We build indoor 10 kV switchgear cubicles and need a cast resin current transformer for one phase. It gives a meter and a protection relay a small, isolated copy of the line current, and it carries the busbars as a post insulator does.

1. Rated current 150 A at 50 Hz, with two separate 5 A outputs. The meter's output is class 0.5S at 10 VA and must saturate by 10 times rated current. The relay's output is 10P10 at 15 VA.
2. Highest network voltage 12 kV; tests at 42 kV for one minute and 75 kV impulse. At least 120 mm of air between live and earthed metal.
3. Fault current 20 kA for 1 s, 52 kA peak, with conductors no hotter than 250 °C at the end. The bars span 0.5 m, with phases 250 mm apart.
4. Bars are 10 mm thick and 40 to 60 mm wide. Each end has two 13.5 mm holes, 40 mm apart along the bar. Undersides lie 224 ± 2 mm above the frame, and the nearest holes of the two bars are 80 mm apart.
5. Four M12 frame bolts come from below, 110 mm apart across the bars and 95 mm along them, and enter by up to 18 mm. The frame is the only earth.
6. Meter and relay wires arrive at the front with M6 ring lugs. Their terminals must be out of reach of a 12 mm test finger and closed by a wire seal, and an inspector must be able to read the connections with the seal intact.
7. At most 300 mm long, 165 mm wide and 25 kg, with at most 15 W of heat at rated current.
8. Indoor air up to 40 °C, with occasional condensation. Upkeep is cleaning and retightening only.
9. 6,000 a year. The maker winds coils and casts resin. Its tape winder takes only round rings; anything else is taped by hand.

## Design

**What the brief asks of the copper, iron and resin**

- Ratio: 150 A to 5 A is 30:1 on both outputs.
- Bar pull: at 52 kA peak, 2×10⁻⁷ × 52,000² × 0.5/0.25 = 1,080 N. I take 1,100 N sideways on each contact.
- Frame bolts: with both bars pulling, 2,200 N × 224 mm / (2 × 110 mm) = 2.2 kN on each lifted bolt.
- Insulation: 42 kV for a minute must stand between a live winding and earthed coils, with no air in the gap.

**How many times the line passes through the rings**

Two ring cores stand one behind the other on a lengthwise axis, and the primary loops through both.

| Choice | Taken | Alternative | Why it loses |
|---|---|---|---|
| Primary turns | 3, giving 450 ampere-turns | 1 | For the same error the metering core needs 9 times the section: a ring 270 mm long instead of 30, and over 8 kg more on a 20 kg product |
| | | 5 | The bores grow from 62 to 83 mm; with the same ring build the block is about 168 mm wide, over the 165 limit |
| Ring positions | in line | side by side | 2 × 130 = 260 mm wide |
| Primary conductor | 28 loose strips | one solid 10 × 14 bar | 28² = 784 times stiffer to thread through closed rings |
| Holding the primary | hung from its contacts | spacers on the coils | Each spacer's surface would bridge the main insulation |

**Two cores with opposite duties**

Both rings are 76 mm inside and 116 mm outside, and both secondaries have 90 turns.

The metering core is nanocrystalline ribbon, 30 mm wide, with about 4.8 cm² of iron. At 5 times rated current the output needs 25 A × 0.47 Ω = 11.8 V. That is 11.8 / (4.44 × 50 × 90 × 0.00048) = 1.2 T, where this ribbon saturates, so the meter is spared.

The protection core is grain-oriented steel, 70 mm wide, with about 13.4 cm². At 10 times it needs 50 A × 0.71 Ω = 36 V, which is 1.3 T. That leaves room below saturation near 1.8 T.

Pressure from shrinking resin lowers a core's permeability. The metering core therefore sits on foam rings in a two-part case, and the protection core in a crepe paper cushion.

The secondary wire is 2 mm. In the 70 mm bore, 90 turns lie at a pitch of π × 68 / 90 = 2.4 mm, so they fit in one even layer; 2.5 mm wire would not.

**A primary that survives one second**

The strips are 10 × 0.5 mm soft copper in one glass sleeve, 140 mm² in all. The fault gives 20,000 / 140 = 143 A/mm², which takes copper from 55 °C to about 200 °C. At 110 mm² it would pass 300 °C.

Each end of the loop then grows about 115 mm × 17×10⁻⁶ × 145 K = 0.3 mm. A 1.5 mm layer of semiconducting crepe takes this up and also smooths the field. The tape winder can't reach this shape, so a crepe tube lies in the bores and the rest is taped by hand.

**One pour between line and earth**

Each secondary has an earthed semiconducting screen. Between the screens and the primary's crepe lies only resin: 10 mm over the coils and 11.4 mm in the bores. At 42 kV the average is 4.2 kV/mm.

The coils rest on precast epoxy saddles on a steel bracket. The saddles touch earthed parts only. The bracket is soldered to the four mounting inserts, so the frame bolts earth both cores and both screens.

**Contacts, feet and the sealed corner**

Each contact is a 62 mm brass pad, 2 mm proud of the resin, so the bar clamps on metal. An M12 × 35 bolt through a 10 mm bar and flattened washers grips 20 mm of thread. A copper riser, 30 × 5 mm, is brazed into the pad and hooks round all the strips of one tail.

The upper block is about 97 mm wide. Bulges of 24 mm a side cover the coils and end in four feet for the frame bolts. The front overhangs the terminals by 22 mm.

The clear cover seats on two bevels with cross-drilled screws for the seal wire. Four 7 mm slots let the wires out 8 mm above the frame, where they turn forward.

The test finger's tip narrows to a 2 mm radius, so it enters a slot by about 6 mm, and by less than 8 mm where the slot meets the gap behind the floor. The floor's underside therefore lies 10 mm below the terminal washers; at 2 mm the tip would touch them. No slot is wider: an 11 mm one would let the tip in by 12 mm. The lugs' bare barrels hang lower than the washers, so each gets a heat-shrink sleeve up to its ring.

**Pieces, materials and what each process asks**

| Piece | Material | Process | Asks of the shape |
|---|---|---|---|
| Body | silica-filled epoxy | pressure gelation in a heated steel mould | sloping shoulders and pockets, rounded edges, threads in metal |
| Saddles | cast epoxy | precast | 2° draft |
| Primary pads | brass | turned, then milled and tapped | round blank, blind holes |
| Terminal, cover and mounting inserts | brass | turned from round or hexagon bar | closed ends against resin |
| Risers | copper | bent strip | inside radius of one thickness |
| Bracket | DC01 steel | laser cut | flat |
| Metering core, protection core | nanocrystalline ribbon; electrical steel | wound and annealed | uncut rings |
| Core case | glass-filled PBT | injection moulded | draft, rounded edges |
| Foam rings | silicone sponge | die cut | flat |
| Secondaries | enamelled copper | toroidal winder | open bore |
| Cushion, screens | paper, polyester and semiconducting tape | toroidal taping | open bore |
| Primary | sleeved copper strip | threaded by hand in a jig | thin strips, large radii |
| Cover | clear polycarbonate | injection moulded | even 2 mm walls, 1.6 mm floor |
| Labels | polyester film | die cut | rounded corners |

Bought: the crepe tube and tape, bolts, washers, terminal screws, sealing screws, lug sleeves and shorting terminal blocks. The lug sleeves and shorting terminal blocks aren't in the model.

**From jig to mould**

1. Solder the mounting inserts to the bracket and peg in the saddles.
2. Case or cushion the cores, wind and screen them, and check turns and error. Set them on the saddles and solder the earth leads.
3. Lay the crepe tube in the bores and thread the primary through it, over two half-round formers.
4. Braze the risers to the pads on the bench, lower them, and braze the hooks to the tails with a chill clamp below. Draw the formers and tape the primary.
5. Solder the secondary leads to the terminal inserts. Bolt all pads and inserts to the mould and gauge the gaps.
6. Dry, preheat, cast and post-cure. Test, then fit bolts and labels. The cover and its screws travel loose, in a box with four lug sleeves and two shorting terminal blocks.

**Verdict on each need**

| Need | Verdict |
|---|---|
| 1 Outputs | Ratio met by turns. Meter saturation met at about 5 times with the full 10 VA; a smaller burden delays it, past 10 times below about 4 VA (50 A × 0.236 Ω = 11.8 V, with 0.07 Ω in the winding). The buyer must give the real burden of meter and wires; if it is less, a resistor must make it up. 0.5S and 10P10 to be tested |
| 2 Voltage | Air met: the bars lie 194 mm above the terminal washers. 42 kV and 75 kV to be tested |
| 3 Fault | About 200 °C in the primary by calculation. Not shown for the secondaries: 20,000 / 30 = 667 A in 3.14 mm² would be 212 A/mm², and how far saturation cuts this with the outputs shorted must be worked out before release. Thermal and peak-force tests to be done |
| 4 Busbars | Met: faces at 224 mm, threads at 40 mm, 80 mm between the inner ones |
| 5 Frame | Met: 110 × 95 mm, 20 mm of thread |
| 6 Terminals | Reach met by calculation, with the lugs sleeved up to their rings: the test finger's tip enters by less than 8 mm, and the terminal washers lie 10 mm above the floor's underside; to be tested with the finger and lugged wires in place. Reading met: clear cover. Drilled screws take the seal wire, but the gap behind the floor leaves the seal's verdict open |
| 7 Size, mass, heat | Met: about 269 mm long with the cover on, 148 mm wide, 20 kg. Copper heat is 4.1 W in the primary and 4.2 W in the secondaries when cold; I allow 13 W hot with joints, leads and cores, to be tested |
| 8 Environment | All windings and cores are sealed in resin; condensation and heating in 40 °C air to be tested. Upkeep met: only resin and cover to clean, bolts and screws to retighten |
| 9 Volume | Casting suits a series, but 6,000 a year isn't shown: hand time not costed, and threading, brazing and taping must be timed first |

**What I accept, and what stays open**

- Threading and taping the primary is handwork on every unit, and its gaps must be gauged before each pour.
- A faulty casting can't be repaired.
- There is no separate earth screw, so earthing depends on the frame bolts.
- An open secondary develops dangerous voltage and must be shorted before work. The box therefore holds a shorting terminal block for each output, for the cubicle's wiring outside the sealed cover; the blocks take panel space, and the meter's has a clear cover that takes a seal of its own.
- The cover's floor stops 5.5 mm short of the resin behind it. The seal shows removal, but a thin tool could still get in. This I can't accept alone: the buyer must say whether the seal has to keep tools out, and if so the floor must close the gap around the wires.

design.py (build123d, millimetres) builds the pieces and their assembly, and ends with product, the parts list, where each made piece names the folder of its shop programs. Its other words: bodies: what moves as one, the first standing still; joins: how the copies of a body hold; joints: a tree, each at 0 in the pose drawn; after: joints that move first; holds_by: the pair that keeps a setting, or hand, or load; loose: taken away before the rest moves; order: each copy with the way it comes from, and how far; show: about six seconds of the product at work; stands: false if it is held, hung or bolted down; mounted: what a wall, door or bench holds; beside: lies by the product; in_place: wound, tied or threaded where it sits; yearly: how many are made in a year; spec: the ratings, loads, sizes and flows of such a product; turn: leaves its place by turning; tools: tool points with their payload; harnesses: wires and cables with their ends, holds and runs, cut to length.

FILE: design.py
"""Cast resin support current transformer: 10 kV, 150/5/5 A, 0.5S 10 VA and 10P10 15 VA, 20 kA for 1 s."""
from math import cos, hypot, radians, sin, tan

from build123d import *


# Resin block
LENGTH, WIDTH, HEIGHT, DRAFT, EDGE_R = 266, 100, 222, 0.5, 2
OVERHANG, OVERHANG_Z = 24, 48
BULGE, BEVEL = 24, 33
POCKET_Z, SHOULDER_Z = (17.5, 58), (119, 145)
FOOT_L = 70
SEAM_W, SEAM_DEPTH, SIDE_SEAM_Z, FRONT_SEAM_Z = 0.5, 0.2, (146, 210), 121
BARRIER_T, BARRIER_H, BARRIER_OUT = 3, 16, 4.5
MARK_D, MARK_DEPTH, MARK_X, MARK_Y = 19, 1.5, 34, 91
EJECTOR_D, EJECTOR_DEPTH, EJECTORS = 8, 0.5, [(0, -115), (20, 115)]
LEAN = tan(radians(DRAFT))
STRIP_Y = OVERHANG - LENGTH / 2

# Cores: at rated burden the metering core saturates at 5 times rated current, the protection core at 13
CORE_ID, CORE_OD, METERING_W, PROTECTION_W = 76, 116, 30, 70
COIL_Z, COIL_Y = 84, (-40, 28)
AMPS, SECONDARY_AMPS, PRIMARY_TURNS, SECONDARY_WIRE = 150, 5, 3, 2
SECONDARY_TURNS = PRIMARY_TURNS * AMPS // SECONDARY_AMPS

# Layers on a core: its case or cushion, a single layer of class H wire with room for its bow, and the screen
CUSHION, WINDING, SCREEN = 3, 3, 1
CASE_T, CASE_DRAFT, FOAM, FOAM_INSET = 2, 1, 1, 1
WOUND, TAPED = CUSHION + WINDING, CUSHION + WINDING + SCREEN
COIL_R = CORE_OD / 2 + TAPED
FOAM_RING = (CORE_ID + 2 * FOAM_INSET, CORE_OD - 2 * FOAM_INSET, FOAM)

# Primary: 28 bare soft strips 10 x 0.5 in one unvarnished glass sleeve, 140 mm2, 200 C after 20 kA for 1 s
PRIMARY_STRIP, PRIMARY_STRANDS, SLEEVE, SLACK, TURN_EDGE = (10, 0.5), 28, 0.5, 2, 1.5
BARE_W, BARE_H = PRIMARY_STRIP[0], PRIMARY_STRANDS * PRIMARY_STRIP[1]
TURN_W, TURN_H = BARE_W + 2 * SLEEVE, BARE_H + 2 * SLEEVE + SLACK
# Main insulation: one pour from the primary's wrap to the screens, 10 over the coils and 11.5 in their bores
WRAP, MAIN_GAP, LEG_L, TUBE_L = 1.5, 10, 128, 144
EYE_R = (COIL_R + MAIN_GAP + WRAP - TURN_H / 2) / 2
LOOP_R = EYE_R + TURN_H / 2
EYE_Z, TAIL_Y = COIL_Z + LOOP_R, LEG_L / 2 + LOOP_R

# Pads: two M12 at 40 for a bar end 40 to 60 wide; through a bar 10 thick the bolts grip 20
PAD_D, PAD_PROUD, PAD_PITCH, BOLT_PITCH = 62, 2, 120, 40
PAD_H, PAD_EDGE, PAD_GROOVE = 40, 3, (14, 5, 2)  # groove: from the face, wide, deep
PAD_Z = HEIGHT + PAD_PROUD

# Risers: each lies on edge in its pad's rebate, from RISER_PAST behind the middle, and hooks round a tail
RISER_W, RISER_T, RISER_EDGE, RISER_X, RISER_PAST = 30, 5, 1, 16, 20
HOOK_R, HOOK_L = (BARE_W + RISER_T) / 2, BARE_H + 2
HOOK_Y, TAIL_X, TAIL_H = TAIL_Y + (BARE_H - PAD_PITCH) / 2, RISER_X + RISER_T + BARE_W / 2, PAD_Z - PAD_H - EYE_Z

# Blind threads: diameter, pitch, tap drill, thread depth, drill depth
M12, M6, M5 = (12, 1.75, 10.2, 32, 35), (6, 1, 5, 11, 14), (5, 0.8, 4.2, 7.5, 10)
EDGE, DRILL_POINT = 0.5, 118

# Secondary terminals: M6 for ring lugs with a 6.4 hole
TERMINAL_PITCH, TERMINAL_Z, TERMINAL_D, TERMINAL_PROUD = 22, 24, 12, 2
TERMINAL_L, TERMINAL_GROOVE, SOLDER_CUP = 24, (18, 2, 2), (2.2, 4)
TERMINAL_X = [(i - 1.5) * TERMINAL_PITCH for i in range(4)]

# Secondary leads: the sleeved start and finish of each winding, in degrees from its lowest point
LEAD_ANGLES = (-32, -25, 25, 32)
LEAD_D, LEAD_BEND, LEAD_OUT, LEAD_TAIL, LEAD_TURN_Y = 3.5, 9, 10, 10, -60
# Earth leads: from each core and screen to the bracket, between the winding's start and finish
EARTH_ANGLES = (sum(LEAD_ANGLES[:2]) / 2, sum(LEAD_ANGLES[2:]) / 2)
EARTH_D, EARTH_PITCH = 2, 4

# Cover inserts: M5 for the sealing screws
SEAL_AF, SEAL_ALONG, SEAL_Z, SEAL_PROUD = 8, 14.5, 33, 0.15
SEAL_L, SEAL_GROOVE = 15, (11, 2, 1)

# Mounting: four M12 on 110 x 95, bonded by the bracket that carries the coils
MOUNT_X, MOUNT_PITCH, MOUNT_THREAD = 55, 95, (*M12[:3], 20, 24)
MOUNT_AF, MOUNT_HEX_H, MOUNT_D, MOUNT_L, MOUNT_GROOVE = 22, 8, 20, 30, (22, 4, 2)
BRACKET_T, BRACKET_W, BRACKET_ARM, BRACKET_R, SOLDER_GAP = 2, 56, 28, 4, 0.2
# Its arms end in forks well inside the feet, resin keys through its windows, and a tag takes two earth leads
FORK_PAST, FORK_R, WINDOW, TAG = 6, 1, (36, 20), (45, 14)
SADDLE_W, SADDLE_L, BLOCK_DRAFT = 44, 36, 2
PEG_D, PEG_PITCH, PEG_PLAY = 6, 28, 0.3
FOOT_Y = [STRIP_Y + FOOT_L / 2 + i * MOUNT_PITCH for i in range(2)]
MOUNTS = [(s * MOUNT_X, y) for y in FOOT_Y for s in (-1, 1)]
SADDLE_Z = MOUNT_HEX_H + BRACKET_T

# Cover: its floor's underside lies 10 below the terminal washers, out of the test finger's reach
COVER_D, COVER_H, COVER_T, COVER_R, EAR_L, TAB_L, TAB_T = 26, 39, 2, 0.8, 22, 19.5, 1.6
COVER_DRAFT = 1  # both faces of the even wall lean outward
SLOT_W, SLOT_H, SLOT_DRAFT = 7, 4, 3
EAR_HOLE, EAR_HOLE_Z, EAR_R = (8, 6), 25, 1.5
COVER_PLACE, COVER_TURN = (-53, -219, 0), 4

# Labels: wide, high, corner radius
RATING, WARNING, BARCODE, STICKER, FILM = (52, 71, 1), (52, 14, 2.5), (58, 38, 2), (48, 25, 0.5), 0.2
WARNING_Z, STICKER_Y, STICKER_Z = 129, 19, 72

# Fasteners. Bolt: d, length, across flats, head. Washer: bore, outside, thick. Spring washer: also its height, hand tight
BOLT, WASHER, SPRING = (12, 35, 18, 7.5), (13, 24, 2.5), (12.2, 21.1, 2.5, 4)
SCREW, SMALL_WASHER, SMALL_SPRING = (6, 12, 10, 4), (6.4, 12, 1.6), (6.1, 11.8, 1.6, 2.8)
SEAL_SCREW = (5, 8, 8.5, 6.5, 2.5)  # DIN 404: d, length, head across, head high, cross hole
SEAL_WASHER = (5.3, 10, 1)
SEAL_SCREW_PLACES = [(95, -20), (95, 0)]  # loose, with their washers on, until the cover is fitted
SPRING_ANGLE = 350

UP = (Align.CENTER, Align.CENTER, Align.MIN)
DOWN = (Align.CENTER, Align.CENTER, Align.MAX)


def side_x(z):
    """Half width of the drafted block."""
    return WIDTH / 2 - z * LEAN


def on_side(side, z):
    """A place on a long side; its z axis points outward."""
    return Rot(Z=90 * side) * Pos(0, -side_x(z), z) * Rot(X=90 - DRAFT)


def on_bevel(side, along, z):
    """A place on a bevelled corner, from the foot of the terminal strip; its z axis points outward."""
    return Pos(side * side_x(SEAL_Z), 0, z) * Rot(Z=side * BEVEL) * Pos(side * along, 0) * Rot(X=90)


AT_COILS = [Pos(0, y, COIL_Z) * Rot(X=90) * Rot(Z=a) for y, a in zip(COIL_Y, EARTH_ANGLES)]
AT_CASES = [AT_COILS[0] * Rot(Y=a) for a in (0, 180)]
AT_SADDLES = [Pos(0, y, SADDLE_Z) for y in COIL_Y]
AT_PRIMARY, AT_BRACKET = Pos(Z=EYE_Z), Pos(Z=MOUNT_HEX_H)
AT_PADS = [Rot(Z=a) * Pos(0, -PAD_PITCH / 2, PAD_Z) for a in (0, 180)]
AT_RISERS = [at * Pos(RISER_X + RISER_T / 2, 0, RISER_W / 2 - PAD_H) for at in AT_PADS]
AT_BOLTS = [at * Pos(Y=s * BOLT_PITCH / 2) for at in AT_PADS for s in (-1, 1)]
AT_TERMINALS = [Pos(x, STRIP_Y - TERMINAL_PROUD, TERMINAL_Z) * Rot(X=90) for x in TERMINAL_X]
AT_SEALS = [Pos(Y=STRIP_Y) * on_bevel(s, SEAL_ALONG, SEAL_Z) * Pos(Z=SEAL_PROUD) * Rot(Z=90) for s in (-1, 1)]
AT_MOUNTS = [Pos(x, y) * Rot(X=180) for x, y in MOUNTS]


def ring(bore, outside, width, align=Align.CENTER):
    with BuildPart() as p:
        Cylinder(outside / 2, width, align=align)
        Hole(bore / 2)
    return p.part


def make_metering_core():
    return ring(CORE_ID, CORE_OD, METERING_W)


def make_protection_core():
    return ring(CORE_ID, CORE_OD, PROTECTION_W)


def make_foam_ring():
    return ring(*FOAM_RING, UP)


def radial(d):
    """The room of a lead that leaves a coil toward -y."""
    return Plane.XZ.offset(CORE_OD / 2 - EDGE) * Solid.make_cylinder(d / 2, 2 * TAPED)


def trough(build):
    """Half of the metering core, grown by build and drafted."""
    with BuildPart() as p:
        with BuildSketch(Plane.XZ) as s:
            with Locations(((CORE_ID + CORE_OD) / 4, 0)):
                Trapezoid((CORE_OD - CORE_ID) / 2 + 2 * build, METERING_W / 2 + build, 90 - CASE_DRAFT, align=(Align.CENTER, Align.MIN))
            fillet(s.vertices().group_by(Axis.Y)[-1], build)
        revolve(axis=Axis.Z)
    return p.part


def make_core_case():
    """Two are glued rim to rim; they keep the wire's pull and the resin's shrinkage off the metering core."""
    with BuildPart() as p:
        add(trough(CUSHION))
        add([trough(CUSHION - CASE_T), radial(EARTH_D)], mode=Mode.SUBTRACT)
    return p.part


def covered(core_w, build):
    """A core with layers of that build on it."""
    with BuildPart() as p:
        add(ring(CORE_ID - 2 * build, CORE_OD + 2 * build, core_w + 2 * build))
        fillet(p.edges().filter_by(GeomType.CIRCLE), build)
    return p.part


def layer(core_w, build, *inside):
    with BuildPart() as p:
        add(covered(core_w, build))
        add([*inside, radial(EARTH_D)], mode=Mode.SUBTRACT)
    return p.part


def make_core_cushion():
    """Half-lapped crepe paper on the protection core, shut against the resin by polyester tape."""
    return layer(PROTECTION_W, CUSHION, make_protection_core())


def make_metering_winding():
    return layer(METERING_W, WOUND, trough(CUSHION), Rot(X=180) * trough(CUSHION))  # the room of the turns


def make_protection_winding():
    return layer(PROTECTION_W, WOUND, covered(PROTECTION_W, CUSHION))  # the room of the turns


def screen(core_w):
    """Polyester tape and crepe paper, built up to size, under earthed semiconducting tape, whose kilohms make no shorted turn."""
    return layer(core_w, TAPED, covered(core_w, WOUND), *[Rot(Z=a - EARTH_ANGLES[0]) * radial(LEAD_D) for a in LEAD_ANGLES[:2]])


def make_metering_screen():
    return screen(METERING_W)


def make_protection_screen():
    return screen(PROTECTION_W)


def turns_section(turns, wrap):
    with BuildSketch(mode=Mode.PRIVATE) as s:
        RectangleRounded(turns * TURN_W + 2 * wrap, TURN_H + 2 * wrap, TURN_EDGE + wrap)
    return s.face()


def primary_room(wrap):
    """Three turns side by side in the bores; two cross over the coils, and the first and last rise as tails."""
    lower, upper, tail = (turns_section(n, wrap) for n in (PRIMARY_TURNS, PRIMARY_TURNS - 1, 1))
    end, first = Axis((0, -LEG_L / 2, 0), (1, 0, 0)), (PRIMARY_TURNS - 1) * TURN_W / 2
    with BuildPart() as p:
        revolve(Pos(Y=-TAIL_Y) * lower, end, 90)
        revolve(Pos(-TURN_W / 2, -TAIL_Y) * upper, -end, 90)
        extrude(Pos(first, -TAIL_Y) * tail, hypot(TAIL_X - first, TAIL_H), dir=(TAIL_X - first, 0, TAIL_H))
        add(Rot(Z=180) * p.part)
        extrude(Pos(Z=-LOOP_R) * Rot(X=90) * lower, LEG_L / 2, both=True)
        extrude(Pos(Z=LOOP_R) * Rot(X=90) * upper, hypot(TURN_W, LEG_L) / 2, dir=(TURN_W, LEG_L, 0), both=True)
    return p.part


def bare_ends():
    with BuildPart() as p:
        with Locations([(s * TAIL_X, -s * TAIL_Y, TAIL_H) for s in (1, -1)]):
            Box(BARE_W, BARE_H, RISER_W, align=UP)
    return p.part


def make_primary_winding():
    """Threaded by hand through both coils and over two half-round formers, then bound tight with glass tape."""
    with BuildPart() as p:
        add([primary_room(0), bare_ends()])  # the room of the sleeved turns in series, no closed ring
    return p.part


def crepe(bores):
    """Semiconducting crepe on the primary: its screen, and a cushion for the 0.3 that each end grows in a fault."""
    with BuildPart() as p:
        add(primary_room(WRAP))
        add(primary_room(0), mode=Mode.SUBTRACT)
        Box(WIDTH, TUBE_L, HEIGHT, align=DOWN, mode=bores)
    return p.part


def make_primary_tube():
    """Laid in the bores, where no tape can be lapped; it stretches over the turns that are threaded through it."""
    return crepe(Mode.INTERSECT)


def make_primary_wrap():
    """Two half-lapped layers, from the tube's ends to the risers, which keep it at the line's potential."""
    return crepe(Mode.SUBTRACT)  # without its laps over tube and risers


def make_riser():
    """Its hook gathers all strips of a tail, and is brazed to both edges of each."""
    with BuildPart() as p:
        with BuildLine():
            leg = Line((0, RISER_PAST), (0, -HOOK_Y))
            hook = JernArc(leg @ 1, leg % 1, HOOK_R, 180)
            Line(hook @ 1, hook @ 1 + Vector(0, HOOK_L))
        with BuildSketch(Plane.XZ.offset(-RISER_PAST)):
            RectangleRounded(RISER_T, RISER_W, RISER_EDGE)
        sweep()
    return p.part


def drilled(d, depth):
    """The room of a drilled hole with its point, down from z = 0."""
    with BuildPart() as p:
        with BuildSketch(Plane.XZ):
            Polygon((0, 0), (0, -depth - d / 2 / tan(radians(DRILL_POINT / 2))), (d / 2, -depth), (d / 2, 0), align=None)
        revolve(axis=Axis.Z)
    return p.part


def blind_thread(d, pitch, drill, depth, drill_depth):
    with BuildPart() as p:
        add(drilled(drill, drill_depth))
        Cylinder(d / 2, depth, align=DOWN)
    return p.part


def anchor_groove(d, start, width, depth):
    """The room of a groove that keys an insert into the resin."""
    return Pos(Z=-start) * ring(d - 2 * depth, 2 * d, width, DOWN)


def make_primary_pad():
    with BuildPart() as p:
        Cylinder(PAD_D / 2, PAD_H, align=DOWN)
        chamfer(p.edges().sort_by(Axis.Z)[-1], EDGE)
        fillet(p.edges().sort_by(Axis.Z)[0], PAD_EDGE)
        add(anchor_groove(PAD_D, *PAD_GROOVE), mode=Mode.SUBTRACT)
        # The rebate sets the riser in line with the holes, and keeps the pad from turning in the resin
        with Locations((RISER_X, 0, RISER_W - PAD_H)):
            Box(PAD_D, PAD_D, PAD_H, align=(Align.MIN, Align.CENTER, Align.MAX), mode=Mode.SUBTRACT)
        with GridLocations(0, BOLT_PITCH, 1, 2):
            add(blind_thread(*M12), mode=Mode.SUBTRACT)
    return p.part


def make_terminal_insert():
    """Knurled against turning; its lead is soldered into the cup in the closed end."""
    with BuildPart() as p:
        Cylinder(TERMINAL_D / 2, TERMINAL_L, align=DOWN)
        chamfer(p.edges().sort_by(Axis.Z)[-1], EDGE)
        add([anchor_groove(TERMINAL_D, *TERMINAL_GROOVE), blind_thread(*M6)], mode=Mode.SUBTRACT)
        with Locations(Pos(Z=-TERMINAL_L) * Rot(X=180)):
            add(drilled(*SOLDER_CUP), mode=Mode.SUBTRACT)
    return p.part


def make_cover_insert():
    with BuildPart() as p:
        with BuildSketch():
            RegularPolygon(SEAL_AF / 2, 6, major_radius=False)
        extrude(amount=-SEAL_L)
        add([anchor_groove(SEAL_AF, *SEAL_GROOVE), blind_thread(*M5)], mode=Mode.SUBTRACT)
    return p.part


def make_mounting_insert():
    with BuildPart() as p:
        with BuildSketch():
            RegularPolygon(MOUNT_AF / 2, 6, major_radius=False)
        extrude(amount=-MOUNT_HEX_H)
        Cylinder(MOUNT_D / 2, MOUNT_L, align=DOWN)
        chamfer(p.edges().sort_by(Axis.Z)[0], EDGE)
        add([anchor_groove(MOUNT_D, *MOUNT_GROOVE), blind_thread(*MOUNT_THREAD)], mode=Mode.SUBTRACT)
    return p.part


def make_bracket():
    with BuildPart() as p:
        with BuildSketch() as s:
            with Locations((0, FOOT_Y[0])):
                Rectangle(BRACKET_W, COIL_Y[1] + SADDLE_L / 2 - FOOT_Y[0], align=(Align.CENTER, Align.MIN))
            with Locations([(0, y) for y in FOOT_Y]):
                SlotCenterToCenter(2 * MOUNT_X, BRACKET_ARM)
            with Locations((0, COIL_Y[0] + EARTH_PITCH / 2)):
                Rectangle(*TAG, align=(Align.MAX, Align.CENTER))
            with Locations((0, FOOT_Y[0] + BRACKET_R), (0, sum(COIL_Y) / 2)):
                Rectangle(*WINDOW, mode=Mode.SUBTRACT)
            fillet(s.vertices().filter_by(lambda v: abs(v.X) < MOUNT_X - 1), BRACKET_R)
            with Locations(MOUNTS):
                Circle((MOUNT_D + SOLDER_GAP) / 2, mode=Mode.SUBTRACT)
            Rectangle(2 * (MOUNT_X + FORK_PAST), LENGTH, mode=Mode.INTERSECT)
            fillet(s.vertices().filter_by(lambda v: abs(v.X) > MOUNT_X + 1), FORK_R)
            with Locations([(0, y) for y in COIL_Y]), GridLocations(PEG_PITCH, 0, 2, 1):
                Circle((PEG_D + PEG_PLAY) / 2, mode=Mode.SUBTRACT)
        extrude(amount=BRACKET_T)
    return p.part


def make_saddle():
    """Precast block under a coil, pegged into the bracket."""
    with BuildPart() as p:
        with BuildSketch():
            RectangleRounded(SADDLE_W, SADDLE_L, BRACKET_R)
        extrude(amount=COIL_R / 2, taper=BLOCK_DRAFT)
        with Locations((0, 0, COIL_Z - SADDLE_Z)):
            Cylinder(COIL_R, PROTECTION_W, rotation=(90, 0, 0), mode=Mode.SUBTRACT)
        with BuildSketch(), GridLocations(PEG_PITCH, 0, 2, 1):
            Circle(PEG_D / 2)
        extrude(amount=-BRACKET_T, taper=BLOCK_DRAFT)
    return p.part


def under_coil(angle, r, y):
    return Vector(r * sin(radians(angle)), y, COIL_Z - r * cos(radians(angle)))


def lead_way(i):
    """From a winding, forward under the coils, to the closed end of terminal i."""
    a, y, end = LEAD_ANGLES[i], COIL_Y[i // 2], STRIP_Y - TERMINAL_PROUD + TERMINAL_L
    with BuildLine() as way:
        FilletPolyline(under_coil(a, COIL_R - SCREEN, y), under_coil(a, COIL_R + LEAD_OUT, y), under_coil(a, COIL_R + LEAD_OUT, LEAD_TURN_Y),
                       (TERMINAL_X[i], end + LEAD_TAIL, TERMINAL_Z), (TERMINAL_X[i], end, TERMINAL_Z), radius=LEAD_BEND)
    return way.wire()


def earth_ways(i):
    """From the core of coil i, and from its screen, straight out to the bracket."""
    a, y = EARTH_ANGLES[i], COIL_Y[i]
    far = (COIL_Z - SADDLE_Z) / cos(radians(a))
    return {part: Edge.make_line(under_coil(a, r, y + aside), under_coil(a, far, y + aside))
            for part, r, aside in (("core", CORE_OD / 2, 0), ("screen", COIL_R, (1 - 2 * i) * EARTH_PITCH))}


def wire_room(way, d):
    with BuildPart() as p:
        with BuildSketch(Plane(way @ 0, z_dir=way % 0)):
            Circle(d / 2)  # the resin closes on the sleeve with no gap
        sweep(path=way)
        extrude(p.faces().filter_by(GeomType.PLANE), SCREEN)
    return p.part


def cast_in():
    """Everything that stands in the mould, in its place."""
    solder = Pos(Z=-MOUNT_HEX_H) * ring(MOUNT_D, MOUNT_D + SOLDER_GAP, BRACKET_T, DOWN)
    cup = Pos(Z=-TERMINAL_L) * Rot(X=180) * drilled(*SOLDER_CUP)
    groups = {"primary": (primary_room(WRAP) + bare_ends(), [AT_PRIMARY]), "riser": (make_riser(), AT_RISERS),
              "pad": (make_primary_pad(), AT_PADS),
              "metering": (covered(METERING_W, TAPED), AT_COILS[:1]), "protection": (covered(PROTECTION_W, TAPED), AT_COILS[1:]),
              "saddle": (make_saddle(), AT_SADDLES),
              "bracket": (make_bracket(), [AT_BRACKET]), "mount": (make_mounting_insert() + solder, AT_MOUNTS),
              "terminal": (make_terminal_insert() + cup, AT_TERMINALS), "seal": (make_cover_insert(), AT_SEALS)}
    parts = {f"{name}_{i}": at * part for name, (part, places) in groups.items() for i, at in enumerate(places, 1)}
    wires = [*[wire_room(lead_way(i), LEAD_D) for i in range(len(TERMINAL_X))],
             *[wire_room(way, EARTH_D) for i in range(len(COIL_Y)) for way in earth_ways(i).values()]]
    return parts | {f"lead_{i}": wire for i, wire in enumerate(wires, 1)}


def side_rib(y, length, height):
    """An upright rib with bevelled ends on the +x side."""
    x, a, b = WIDTH / 2, length / 2, length / 2 - BULGE * tan(radians(BEVEL))
    with BuildPart() as p:
        with BuildSketch():
            Polygon((x, y - a), (x + BULGE, y - b), (x + BULGE, y + b), (x, y + a), align=None)
        extrude(amount=height, dir=(-LEAN, 0, 1))
    return p.part


def bulge():
    """The swelling over the coils, with its two feet."""
    with BuildPart() as p:
        with BuildSketch(Plane.XZ):
            Polygon(*[(side_x(z) + out, z) for z, out in zip(POCKET_Z + SHOULDER_Z, (0, BULGE, BULGE, 0))], align=None)
        extrude(amount=LENGTH / 2, both=True)
        add(side_rib(0, -2 * STRIP_Y, HEIGHT), mode=Mode.INTERSECT)
        add([side_rib(y, FOOT_L, COIL_Z) for y in FOOT_Y])
    return p.part


def make_body():
    with BuildPart() as p:
        with BuildSketch(Plane.XZ):
            Trapezoid(WIDTH, HEIGHT, 90 - DRAFT, align=(Align.CENTER, Align.MIN))
        extrude(amount=LENGTH / 2, both=True)
        with Locations((0, -LENGTH / 2)):
            Box(2 * WIDTH, 2 * OVERHANG, 2 * OVERHANG_Z, mode=Mode.SUBTRACT)
        add([bulge(), bulge().mirror(Plane.YZ)])
        fillet(p.edges(), EDGE_R)
        # Barriers between the terminals
        with BuildSketch(Plane.XZ.offset(-STRIP_Y)), Locations((0, TERMINAL_Z)), GridLocations(TERMINAL_PITCH, 0, 3, 1):
            SlotOverall(BARRIER_H, BARRIER_T, rotation=90)
        extrude(amount=BARRIER_OUT, taper=BLOCK_DRAFT)
        # Recesses for the polarity marks, and ejector marks
        with Locations([(s * MARK_X, s * MARK_Y, HEIGHT) for s in (-1, 1)]):
            Hole(MARK_D / 2, MARK_DEPTH)
        with Locations([(x, y, HEIGHT) for x, y in EJECTORS]):
            Hole(EJECTOR_D / 2, EJECTOR_DEPTH)
        # Seams of the mould's side and front panels
        with BuildSketch(*[Plane(on_side(s, sum(SIDE_SEAM_Z) / 2)) for s in (-1, 1)]):
            high = SIDE_SEAM_Z[1] - SIDE_SEAM_Z[0]
            Rectangle(-2 * STRIP_Y, high)
            with Locations((0, -SEAM_W)):
                Rectangle(-2 * (STRIP_Y + SEAM_W), high, mode=Mode.SUBTRACT)
        with BuildSketch(Plane.XZ.offset(LENGTH / 2)), Locations((0, FRONT_SEAM_Z)):
            Rectangle(2 * (side_x(FRONT_SEAM_Z) - EDGE_R - SEAM_W), SEAM_W, align=(Align.CENTER, Align.MIN))
        extrude(amount=-SEAM_DEPTH, mode=Mode.SUBTRACT)
        with Locations([(s * side_x(POCKET_Z[0] / 2), -STRIP_Y, POCKET_Z[0] / 2) for s in (-1, 1)]):
            Box(2 * SEAM_DEPTH, SEAM_W, POCKET_Z[0] - 2 * (EDGE_R + SEAM_W), mode=Mode.SUBTRACT)
        # The mould's screws keep the resin out of the threads
        for thread, places in ((M12, AT_BOLTS), (MOUNT_THREAD, AT_MOUNTS), (M6, AT_TERMINALS), (M5, AT_SEALS)):
            add([at * blind_thread(*thread) for at in places], mode=Mode.SUBTRACT)
        add(list(cast_in().values()), mode=Mode.SUBTRACT)
    return p.part


def wire_slots():
    with BuildPart() as p:
        with BuildSketch(), Locations([(x, -COVER_D / 2) for x in TERMINAL_X]):
            Rectangle(SLOT_W, COVER_D + 2 * COVER_T)
        extrude(amount=SLOT_H, taper=SLOT_DRAFT)
        fillet(p.edges().group_by(Axis.Z)[-1].filter_by(Axis.Y), COVER_R)
    return p.part


def cover_form(out):
    """All that lies behind the cover's inner face (out = 0) or its outer face; y = 0 lies on the terminal strip."""
    c, s, half = cos(radians(BEVEL)), sin(radians(BEVEL)), WIDTH / 2 - COVER_T + out
    along = EAR_L + COVER_T - out
    tip = Vector(side_x(SEAL_Z) + along * c + out * s, along * s - out * c)
    right = [Vector(half, COVER_T - out - COVER_D), Vector(half, (half - side_x(SEAL_Z)) * s / c - out / c), tip, tip + Vector(-s, c) * 2 * COVER_T]
    with BuildPart() as p:
        with BuildSketch() as plan:
            Polygon(*right, *[(-v.X, v.Y) for v in reversed(right)], align=None)
            for corner, radius in zip(right, (max(out, COVER_R), max(COVER_T - out, COVER_R))):
                fillet(plan.vertices().filter_by(lambda v: abs(v.Y - corner.Y) < 0.01), radius)
        extrude(amount=COVER_H)
        draft(p.faces().filter_by(Axis.Z, reverse=True), Plane.XY, -COVER_DRAFT)
    return p.part


def cover_blank():
    """The cover without the holes in its ears."""
    with BuildPart() as p:
        add(cover_form(COVER_T))
        add(cover_form(0), mode=Mode.SUBTRACT)
        fillet([e for e in p.edges() if abs(e.length - COVER_T) < 0.01 and e.center().Y > EAR_L / 3], EAR_R)
        with Locations((0, COVER_T / 2 - COVER_D)):
            Box(WIDTH - COVER_T, TAB_L, TAB_T, align=(Align.CENTER, Align.MIN, Align.MIN))
        fillet([e for e in p.edges().filter_by_position(Axis.Z, TAB_T - 0.01, TAB_T + 0.01) if e.is_interior], COVER_T / 4)
        # A wire leaves through each slot
        add(wire_slots(), mode=Mode.SUBTRACT)
        fillet([e for e in p.edges() if abs((e % 0).Z) > 0.9 and abs(e.center().X) < WIDTH / 2 - SLOT_W and e.center().Y > -COVER_D / 2], COVER_R)
    return p.part


def ear_pin(side, length):
    """The room of an ear's oval hole, cored from the front."""
    middle = on_bevel(side, SEAL_ALONG, EAR_HOLE_Z) * Pos(Z=COVER_T / 2)
    with BuildPart() as p:
        with BuildSketch(Plane(middle.position, x_dir=(1, 0, 0), z_dir=(0, 1, 0)).offset(3 * COVER_T - length)):
            SlotOverall(*[size + 2 * length * tan(radians(COVER_DRAFT)) for size in EAR_HOLE])
        extrude(amount=length, taper=COVER_DRAFT)
    return p.part


def make_cover():
    with BuildPart() as p:
        add(cover_blank())
        add([ear_pin(s, 6 * COVER_T) for s in (-1, 1)], mode=Mode.SUBTRACT)
    return p.part


def label(wide, high, radius):
    with BuildPart() as p:
        with BuildSketch():
            RectangleRounded(wide, high, radius)
        extrude(amount=FILM)
    return p.part


def make_rating_plate():
    return label(*RATING)


def make_warning_label():
    return label(*WARNING)


def make_barcode_label():
    return label(*BARCODE)


def make_stock_label():
    return label(*STICKER)


def hex_bolt(d, length, across, head):
    with BuildPart() as p:
        with BuildSketch():
            RegularPolygon(across / 2, 6, major_radius=False)
        extrude(amount=head)
        Cone(across / 2 + head * tan(radians(60)), across / 2, head, align=UP, mode=Mode.INTERSECT)
        Cylinder(d / 2, length, align=DOWN)
        chamfer(p.edges().sort_by(Axis.Z)[0], EDGE)
    return p.part


def spring_washer(bore, outside, thick, height):
    """A split ring, one turn of a helix."""
    radius, rise = (bore + outside) / 4, height - thick
    with BuildPart() as p:
        with BuildLine():
            Helix(rise * 360 / SPRING_ANGLE, rise, radius)
        with BuildSketch(Plane.XZ), Locations((radius, thick / 2)):
            Rectangle((outside - bore) / 2, thick)
        sweep(is_frenet=True)
    return p.part


def capstan_screw(d, length, across, head, hole):
    with BuildPart() as p:
        Cylinder(across / 2, head, align=UP)
        Cylinder(d / 2, length, align=DOWN)
        with Locations((0, 0, head)):
            Box(across, d / 4, d / 2, mode=Mode.SUBTRACT)
        with Locations(Pos(Z=head / 2) * Rot(X=90)):
            Hole(hole / 2)
    return p.part


if __name__ == "__main__":
    foam_ring, case = make_foam_ring(), make_core_case()
    saddle, riser, pad = make_saddle(), make_riser(), make_primary_pad()
    terminal, seal, mount = make_terminal_insert(), make_cover_insert(), make_mounting_insert()
    bolt, washer, spring = hex_bolt(*BOLT), ring(*WASHER, UP), spring_washer(*SPRING)
    screw, small_washer, small_spring = hex_bolt(*SCREW), ring(*SMALL_WASHER, UP), spring_washer(*SMALL_SPRING)
    seal_screw, seal_washer = capstan_screw(*SEAL_SCREW), ring(*SEAL_WASHER, UP)
    assembly = Compound(children=[
        Location() * make_body(),  # Body-1
        *[at * mount for at in AT_MOUNTS],  # Mounting insert
        AT_BRACKET * make_bracket(),  # Bracket-1
        *[at * saddle for at in AT_SADDLES],  # Saddle
        AT_COILS[0] * make_metering_core(),  # Metering core-1
        AT_COILS[1] * make_protection_core(),  # Protection core-1
        *[at * Pos(Z=METERING_W / 2) * foam_ring for at in AT_CASES],  # Foam ring
        *[at * case for at in AT_CASES],  # Core case
        AT_COILS[1] * make_core_cushion(),  # Core cushion-1
        AT_COILS[0] * make_metering_winding(),  # Metering winding-1
        AT_COILS[1] * make_protection_winding(),  # Protection winding-1
        AT_COILS[0] * make_metering_screen(),  # Metering screen-1
        AT_COILS[1] * make_protection_screen(),  # Protection screen-1
        AT_PRIMARY * make_primary_winding(),  # Primary winding-1
        AT_PRIMARY * make_primary_tube(),  # Primary tube-1
        AT_PRIMARY * make_primary_wrap(),  # Primary wrap-1
        *[at * riser for at in AT_RISERS],  # Riser
        *[at * pad for at in AT_PADS],  # Primary pad
        *[at * terminal for at in AT_TERMINALS],  # Terminal insert
        *[at * seal for at in AT_SEALS],  # Cover insert
        *[at * washer for at in AT_BOLTS],  # Primary washer
        *[at * Pos(Z=WASHER[2]) * spring for at in AT_BOLTS],  # Primary spring washer
        *[at * Pos(Z=WASHER[2] + SPRING[3]) * bolt for at in AT_BOLTS],  # Primary bolt
        *[at * small_washer for at in AT_TERMINALS],  # Terminal washer
        *[at * Pos(Z=SMALL_WASHER[2]) * small_spring for at in AT_TERMINALS],  # Terminal spring washer
        *[at * Pos(Z=SMALL_WASHER[2] + SMALL_SPRING[3]) * screw for at in AT_TERMINALS],  # Terminal screw
        Pos(0, -LENGTH / 2, FRONT_SEAM_Z - RATING[1] / 2) * Rot(X=90) * make_rating_plate(),  # Rating plate-1
        Pos(0, -LENGTH / 2, WARNING_Z) * Rot(X=90) * make_warning_label(),  # Warning label-1
        Pos(Z=HEIGHT) * make_barcode_label(),  # Barcode label-1
        Pos(BULGE, STICKER_Y) * on_side(1, STICKER_Z) * make_stock_label(),  # Stock label-1
        Location(COVER_PLACE, COVER_TURN) * make_cover(),  # Cover-1
        *[Pos(x, y, SEAL_SCREW[3]) * Rot(X=180) * seal_screw for x, y in SEAL_SCREW_PLACES],  # Sealing screw
        *[Pos(x, y, SEAL_SCREW[3]) * seal_washer for x, y in SEAL_SCREW_PLACES],  # Sealing washer
    ])


def copies(name, count):
    return [f"{name}-{i + 1}" for i in range(count)]


def wound(*names):
    return [{"put": [f"{name}-1"], "in_place": "wound"} for name in names]


def lead(i):
    way = lead_way(i)
    return {"name": f"Lead {i + 1}", "after": "Terminal insert-4",
            "ends": {"coil": {"on": f"{COILS[i // 2]} winding-1", "by": "lead", "at": way @ 0, "out": way % 0},
                     "post": {"on": f"Terminal insert-{i + 1}", "by": "solder", "at": way @ 1, "out": [0, 1, 0]}},
            "runs": [{"via": ["coil", round(way.length - 1, 1), *[way @ (k / 24) for k in range(1, 24)], "post"], "dressed": True}],
            "wires": [[f"{i // 2 + 1}S{i % 2 + 1}", "coil.1", "post.1", "3.14 mm2 white PTFE", SECONDARY_AMPS]]}  # the winding's own wire in a sleeve


def earth_lead(i, part, way):
    # On a core it is soldered to a nickel tab under the last turn; on a screen it is bared and taped in
    by, in_ends = {"core": ("solder", 2), "screen": ("lead", 1)}[part]
    return {"name": f"{COILS[i]} {part} earth", "after": "@protection coil",
            "ends": {"coil": {"on": f"{COILS[i]} {part}-1", "by": by, "at": way @ 0, "out": way % 0, "after": f"{COILS[i]} {part}-1"},
                     "tag": {"on": "Bracket-1", "by": "solder", "at": way @ 1, "out": -(way % 1)}},
            "runs": [{"via": ["coil", round(way.length - in_ends, 1), way @ 0.5, "tag"], "dressed": True}],
            "wires": [["PE", "coil.1", "tag.1", "0.75 mm2 green-yellow PTFE"]]}


COVER_WAY = Vector(0, STRIP_Y - SEAL_PROUD, SEAL_Z - EAR_HOLE_Z) - Vector(COVER_PLACE)
COILS = ("Metering", "Protection")
IN_RESIN = {"Mounting insert": 4, "Bracket": 1, "Saddle": 2, "Metering screen": 1, "Protection screen": 1,
            "Primary tube": 1, "Primary wrap": 1, "Riser": 2, "Primary pad": 2, "Terminal insert": 4, "Cover insert": 2}
WOUND_ON = {"Metering winding": "Core case", "Metering screen": "Metering winding", "Core cushion": "Protection core",
            "Protection winding": "Core cushion", "Protection screen": "Protection winding", "Primary wrap": "Primary winding"}
RESIN = "#5c3222 plastic"
MADE = {"Body": ("cast epoxy", RESIN), "Saddle": ("cast epoxy", RESIN),
        "Bracket": ("steel DC01", "steel"),
        "Metering core": ("nanocrystalline iron ribbon", "steel"),
        "Protection core": ("grain-oriented electrical steel", "steel"),
        "Foam ring": ("foam", "grey foam"),  # self-adhesive closed-cell silicone sponge, which bears the cure at 130 C
        "Core case": ("PBT-GF30 V0", "white plastic"), "Core cushion": ("insulation winding", "card"),
        "Metering screen": ("insulation winding", "black plastic"), "Protection screen": ("insulation winding", "black plastic"),
        "Metering winding": ("copper winding", "copper"), "Protection winding": ("copper winding", "copper"),
        "Primary winding": ("copper winding", "copper"),
        "Riser": ("copper ETP", "copper"),
        "Primary pad": ("brass C360", "brass"), "Terminal insert": ("brass C360", "brass"),
        "Mounting insert": ("brass C360", "brass"), "Cover insert": ("brass C360", "nickel"),
        "Cover": ("PC V0", "clear #6cc8ec"),
        "Rating plate": ("polyester film", "#0a6fc0 plastic"), "Warning label": ("polyester film", "#f0d010 plastic"),
        "Barcode label": ("polyester film", "white plastic"), "Stock label": ("polyester film", "white plastic")}

product = {
    "name": "10 kV cast resin current transformer",
    "yearly": 6000,
    "pieces": {
        **{name: {"folder": name.lower().replace(" ", "_"), "material": m, "finish": f} for name, (m, f) in MADE.items()},
        # Stock tube and tape, cut off the roll and put on by hand in the jig
        "Primary tube": {"bought": "semiconducting crepe paper tube 30 x 1.5", "material": "kraft paper", "finish": "black plastic"},
        "Primary wrap": {"bought": "semiconducting crepe paper tape 25 x 0.4", "material": "kraft paper", "finish": "black plastic"},
        "Primary bolt": {"bought": "ISO4017 M12x35", "finish": "zinc steel"},
        "Primary washer": {"bought": "ISO7089 M12", "finish": "zinc steel"},
        "Primary spring washer": {"bought": "spring lock washer DIN 127 B12", "material": "spring steel", "finish": "zinc steel"},
        "Terminal screw": {"bought": "ISO4017 M6x12", "finish": "zinc steel"},
        "Terminal washer": {"bought": "ISO7089 M6", "finish": "zinc steel"},
        "Terminal spring washer": {"bought": "spring lock washer DIN 127 B6", "material": "spring steel", "finish": "zinc steel"},
        "Sealing washer": {"bought": "ISO7089 M5", "finish": "zinc steel"},
        "Sealing screw": {"bought": "capstan screw DIN 404 M5x8", "material": "steel", "finish": "zinc steel",
                          "threads": [{"male": True, "d": M5[0], "pitch": M5[1], "from": [0, 0, 0], "to": [0, 0, -SEAL_SCREW[1]]}]}},
    "joins": [
        *[[c, "Body-1", "overmould"] for name, count in IN_RESIN.items() for c in copies(name, count)],
        *[[f"{a}-1", f"{b}-1", "linked"] for a, b in WOUND_ON.items()],
        *[[f"Foam ring-{n}", other, "glue"] for n in (1, 2) for other in ("Metering core-1", f"Core case-{n}")],
        ["Core case-2", "Core case-1", "glue"],
        *[[f"Saddle-{n}", other, "glue"] for n, coil in enumerate(COILS, 1) for other in ("Bracket-1", f"{coil} screen-1")],
        *[[c, "Bracket-1", "solder"] for c in copies("Mounting insert", 4)],
        *[[f"{name}-1", "Body-1", "glue"] for name in ("Rating plate", "Warning label", "Barcode label", "Stock label")],
        # Silver-brazed by torch on the bench
        *[[f"Riser-{n}", f"Primary pad-{n}", "solder"] for n in (1, 2)],
        # Resistance tongs squeeze each hook shut and braze it in seconds, with a chill clamp on the tail below
        *[[f"Riser-{n}", "Primary winding-1", "solder"] for n in (1, 2)]],
    "order": [
        # A jig holds the mounting inserts and the pads by their threads, where the mould will hold them
        {"put": ["Bracket-1"]},
        {"put": copies("Mounting insert", 4), "from": [0, 0, -1], "travel": 40},
        {"put": copies("Saddle", 2), "from": [0, 0, 1], "travel": 40},
        {"group": "metering coil", "steps": [
            {"put": ["Metering core-1"]},
            *[{"put": [f"{name}-{n}"], "from": [0, way, 0], "travel": 40} for name in ("Foam ring", "Core case") for n, way in ((1, -1), (2, 1))],
            *wound("Metering winding", "Metering screen")]},
        {"put": ["@metering coil"], "from": [0, 0, 1], "travel": 140},
        {"group": "protection coil", "steps": [{"put": ["Protection core-1"]}, *wound("Core cushion", "Protection winding", "Protection screen")]},
        {"put": ["@protection coil"], "from": [0, 0, 1], "travel": 140},
        {"put": ["Primary tube-1"], "from": [0, 1, 0], "travel": 160},
        *wound("Primary winding"),
        *[step for n in (1, 2) for step in (
            {"group": f"pad {n}", "steps": [{"put": [f"Primary pad-{n}"]}, {"put": [f"Riser-{n}"], "from": [0, 0, -1], "travel": 40}]},
            {"put": [f"@pad {n}"], "from": [0, 0, 1], "travel": 40})],
        # The primary now hangs on its pads: the formers are drawn out, it is taped once the joints are cold, and its gaps are gauged
        *wound("Primary wrap"),
        # Screws through the mould hold these six, the pads and the mounting inserts until the resin has set
        {"put": copies("Terminal insert", 4) + copies("Cover insert", 2), "from": [0, -1, 0], "travel": 30},
        {"put": ["Body-1"], "in_place": "poured"},
        *[{"put": copies(f"Primary {name}", 4), "from": [0, 0, 1], "travel": 40} for name in ("washer", "spring washer", "bolt")],
        *[{"put": copies(f"Terminal {name}", 4), "from": [0, -1, 0], "travel": 40} for name in ("washer", "spring washer", "screw")],
        {"put": ["Rating plate-1", "Warning label-1"], "from": [0, -1, 0], "travel": 20},
        {"put": ["Barcode label-1"], "from": [0, 0, 1], "travel": 30},
        {"put": ["Stock label-1"], "from": [1, 0, 0], "travel": 20},
        {"put": ["Cover-1", *copies("Sealing screw", 2)], "from": [0, 0, 1], "travel": 40},
        {"put": copies("Sealing washer", 2), "from": [0, 0, 1], "travel": 20}],
    "beside": ["Cover-1", *copies("Sealing screw", 2), *copies("Sealing washer", 2)],
    "bodies": {"block": ["Body-1"], "cover": ["Cover-1"]},
    "joints": [{"name": "cover", "type": "turn-slide", "on": "block", "moves": "cover", "at": COVER_PLACE, "loose": True, "holds_by": "hand",
                "axis": COVER_WAY.normalized(), "about": [0, 0, 1], "after": {"cover.turn": -COVER_TURN},
                "range": {"slide": [0, COVER_WAY.length], "turn": [-COVER_TURN, 0]}}],
    "show": [{"move": {"cover.turn": -COVER_TURN}, "seconds": 1}, {"move": {"cover.slide": COVER_WAY.length}, "seconds": 5}],
    "stands": False,
    "mounted": copies("Mounting insert", 4),
    "spec": {"volts": 10000, "amps": AMPS, "hz": 50, "ka": 20, "bil_kv": 75, "watts_lost": 13, "cooling": "AN", "grams": 20000,
             "mates": [*[[c, mate] for c in copies("Primary pad", 2) for mate in ("stud M12", f"holes {BOLT_PITCH}")],
                       *[[c, "stud M6"] for c in copies("Terminal insert", 4)],
                       *[[c, "M12"] for c in copies("Mounting insert", 4)]],
             "swap": {"pull": [0, 0, 1], "grip": "Body-1", "live": False, "tools": True},
             # The busbar's side pull at 52 kA peak: 0.5 m of bar at 250 from the next phase
             "loads": [{"on": "Primary pad-1", "newtons": 1100, "way": [1, 0, 0]}]},
    "harnesses": [*[lead(i) for i in range(4)], *[earth_lead(i, *way) for i in range(2) for way in earth_ways(i).items()]],
}
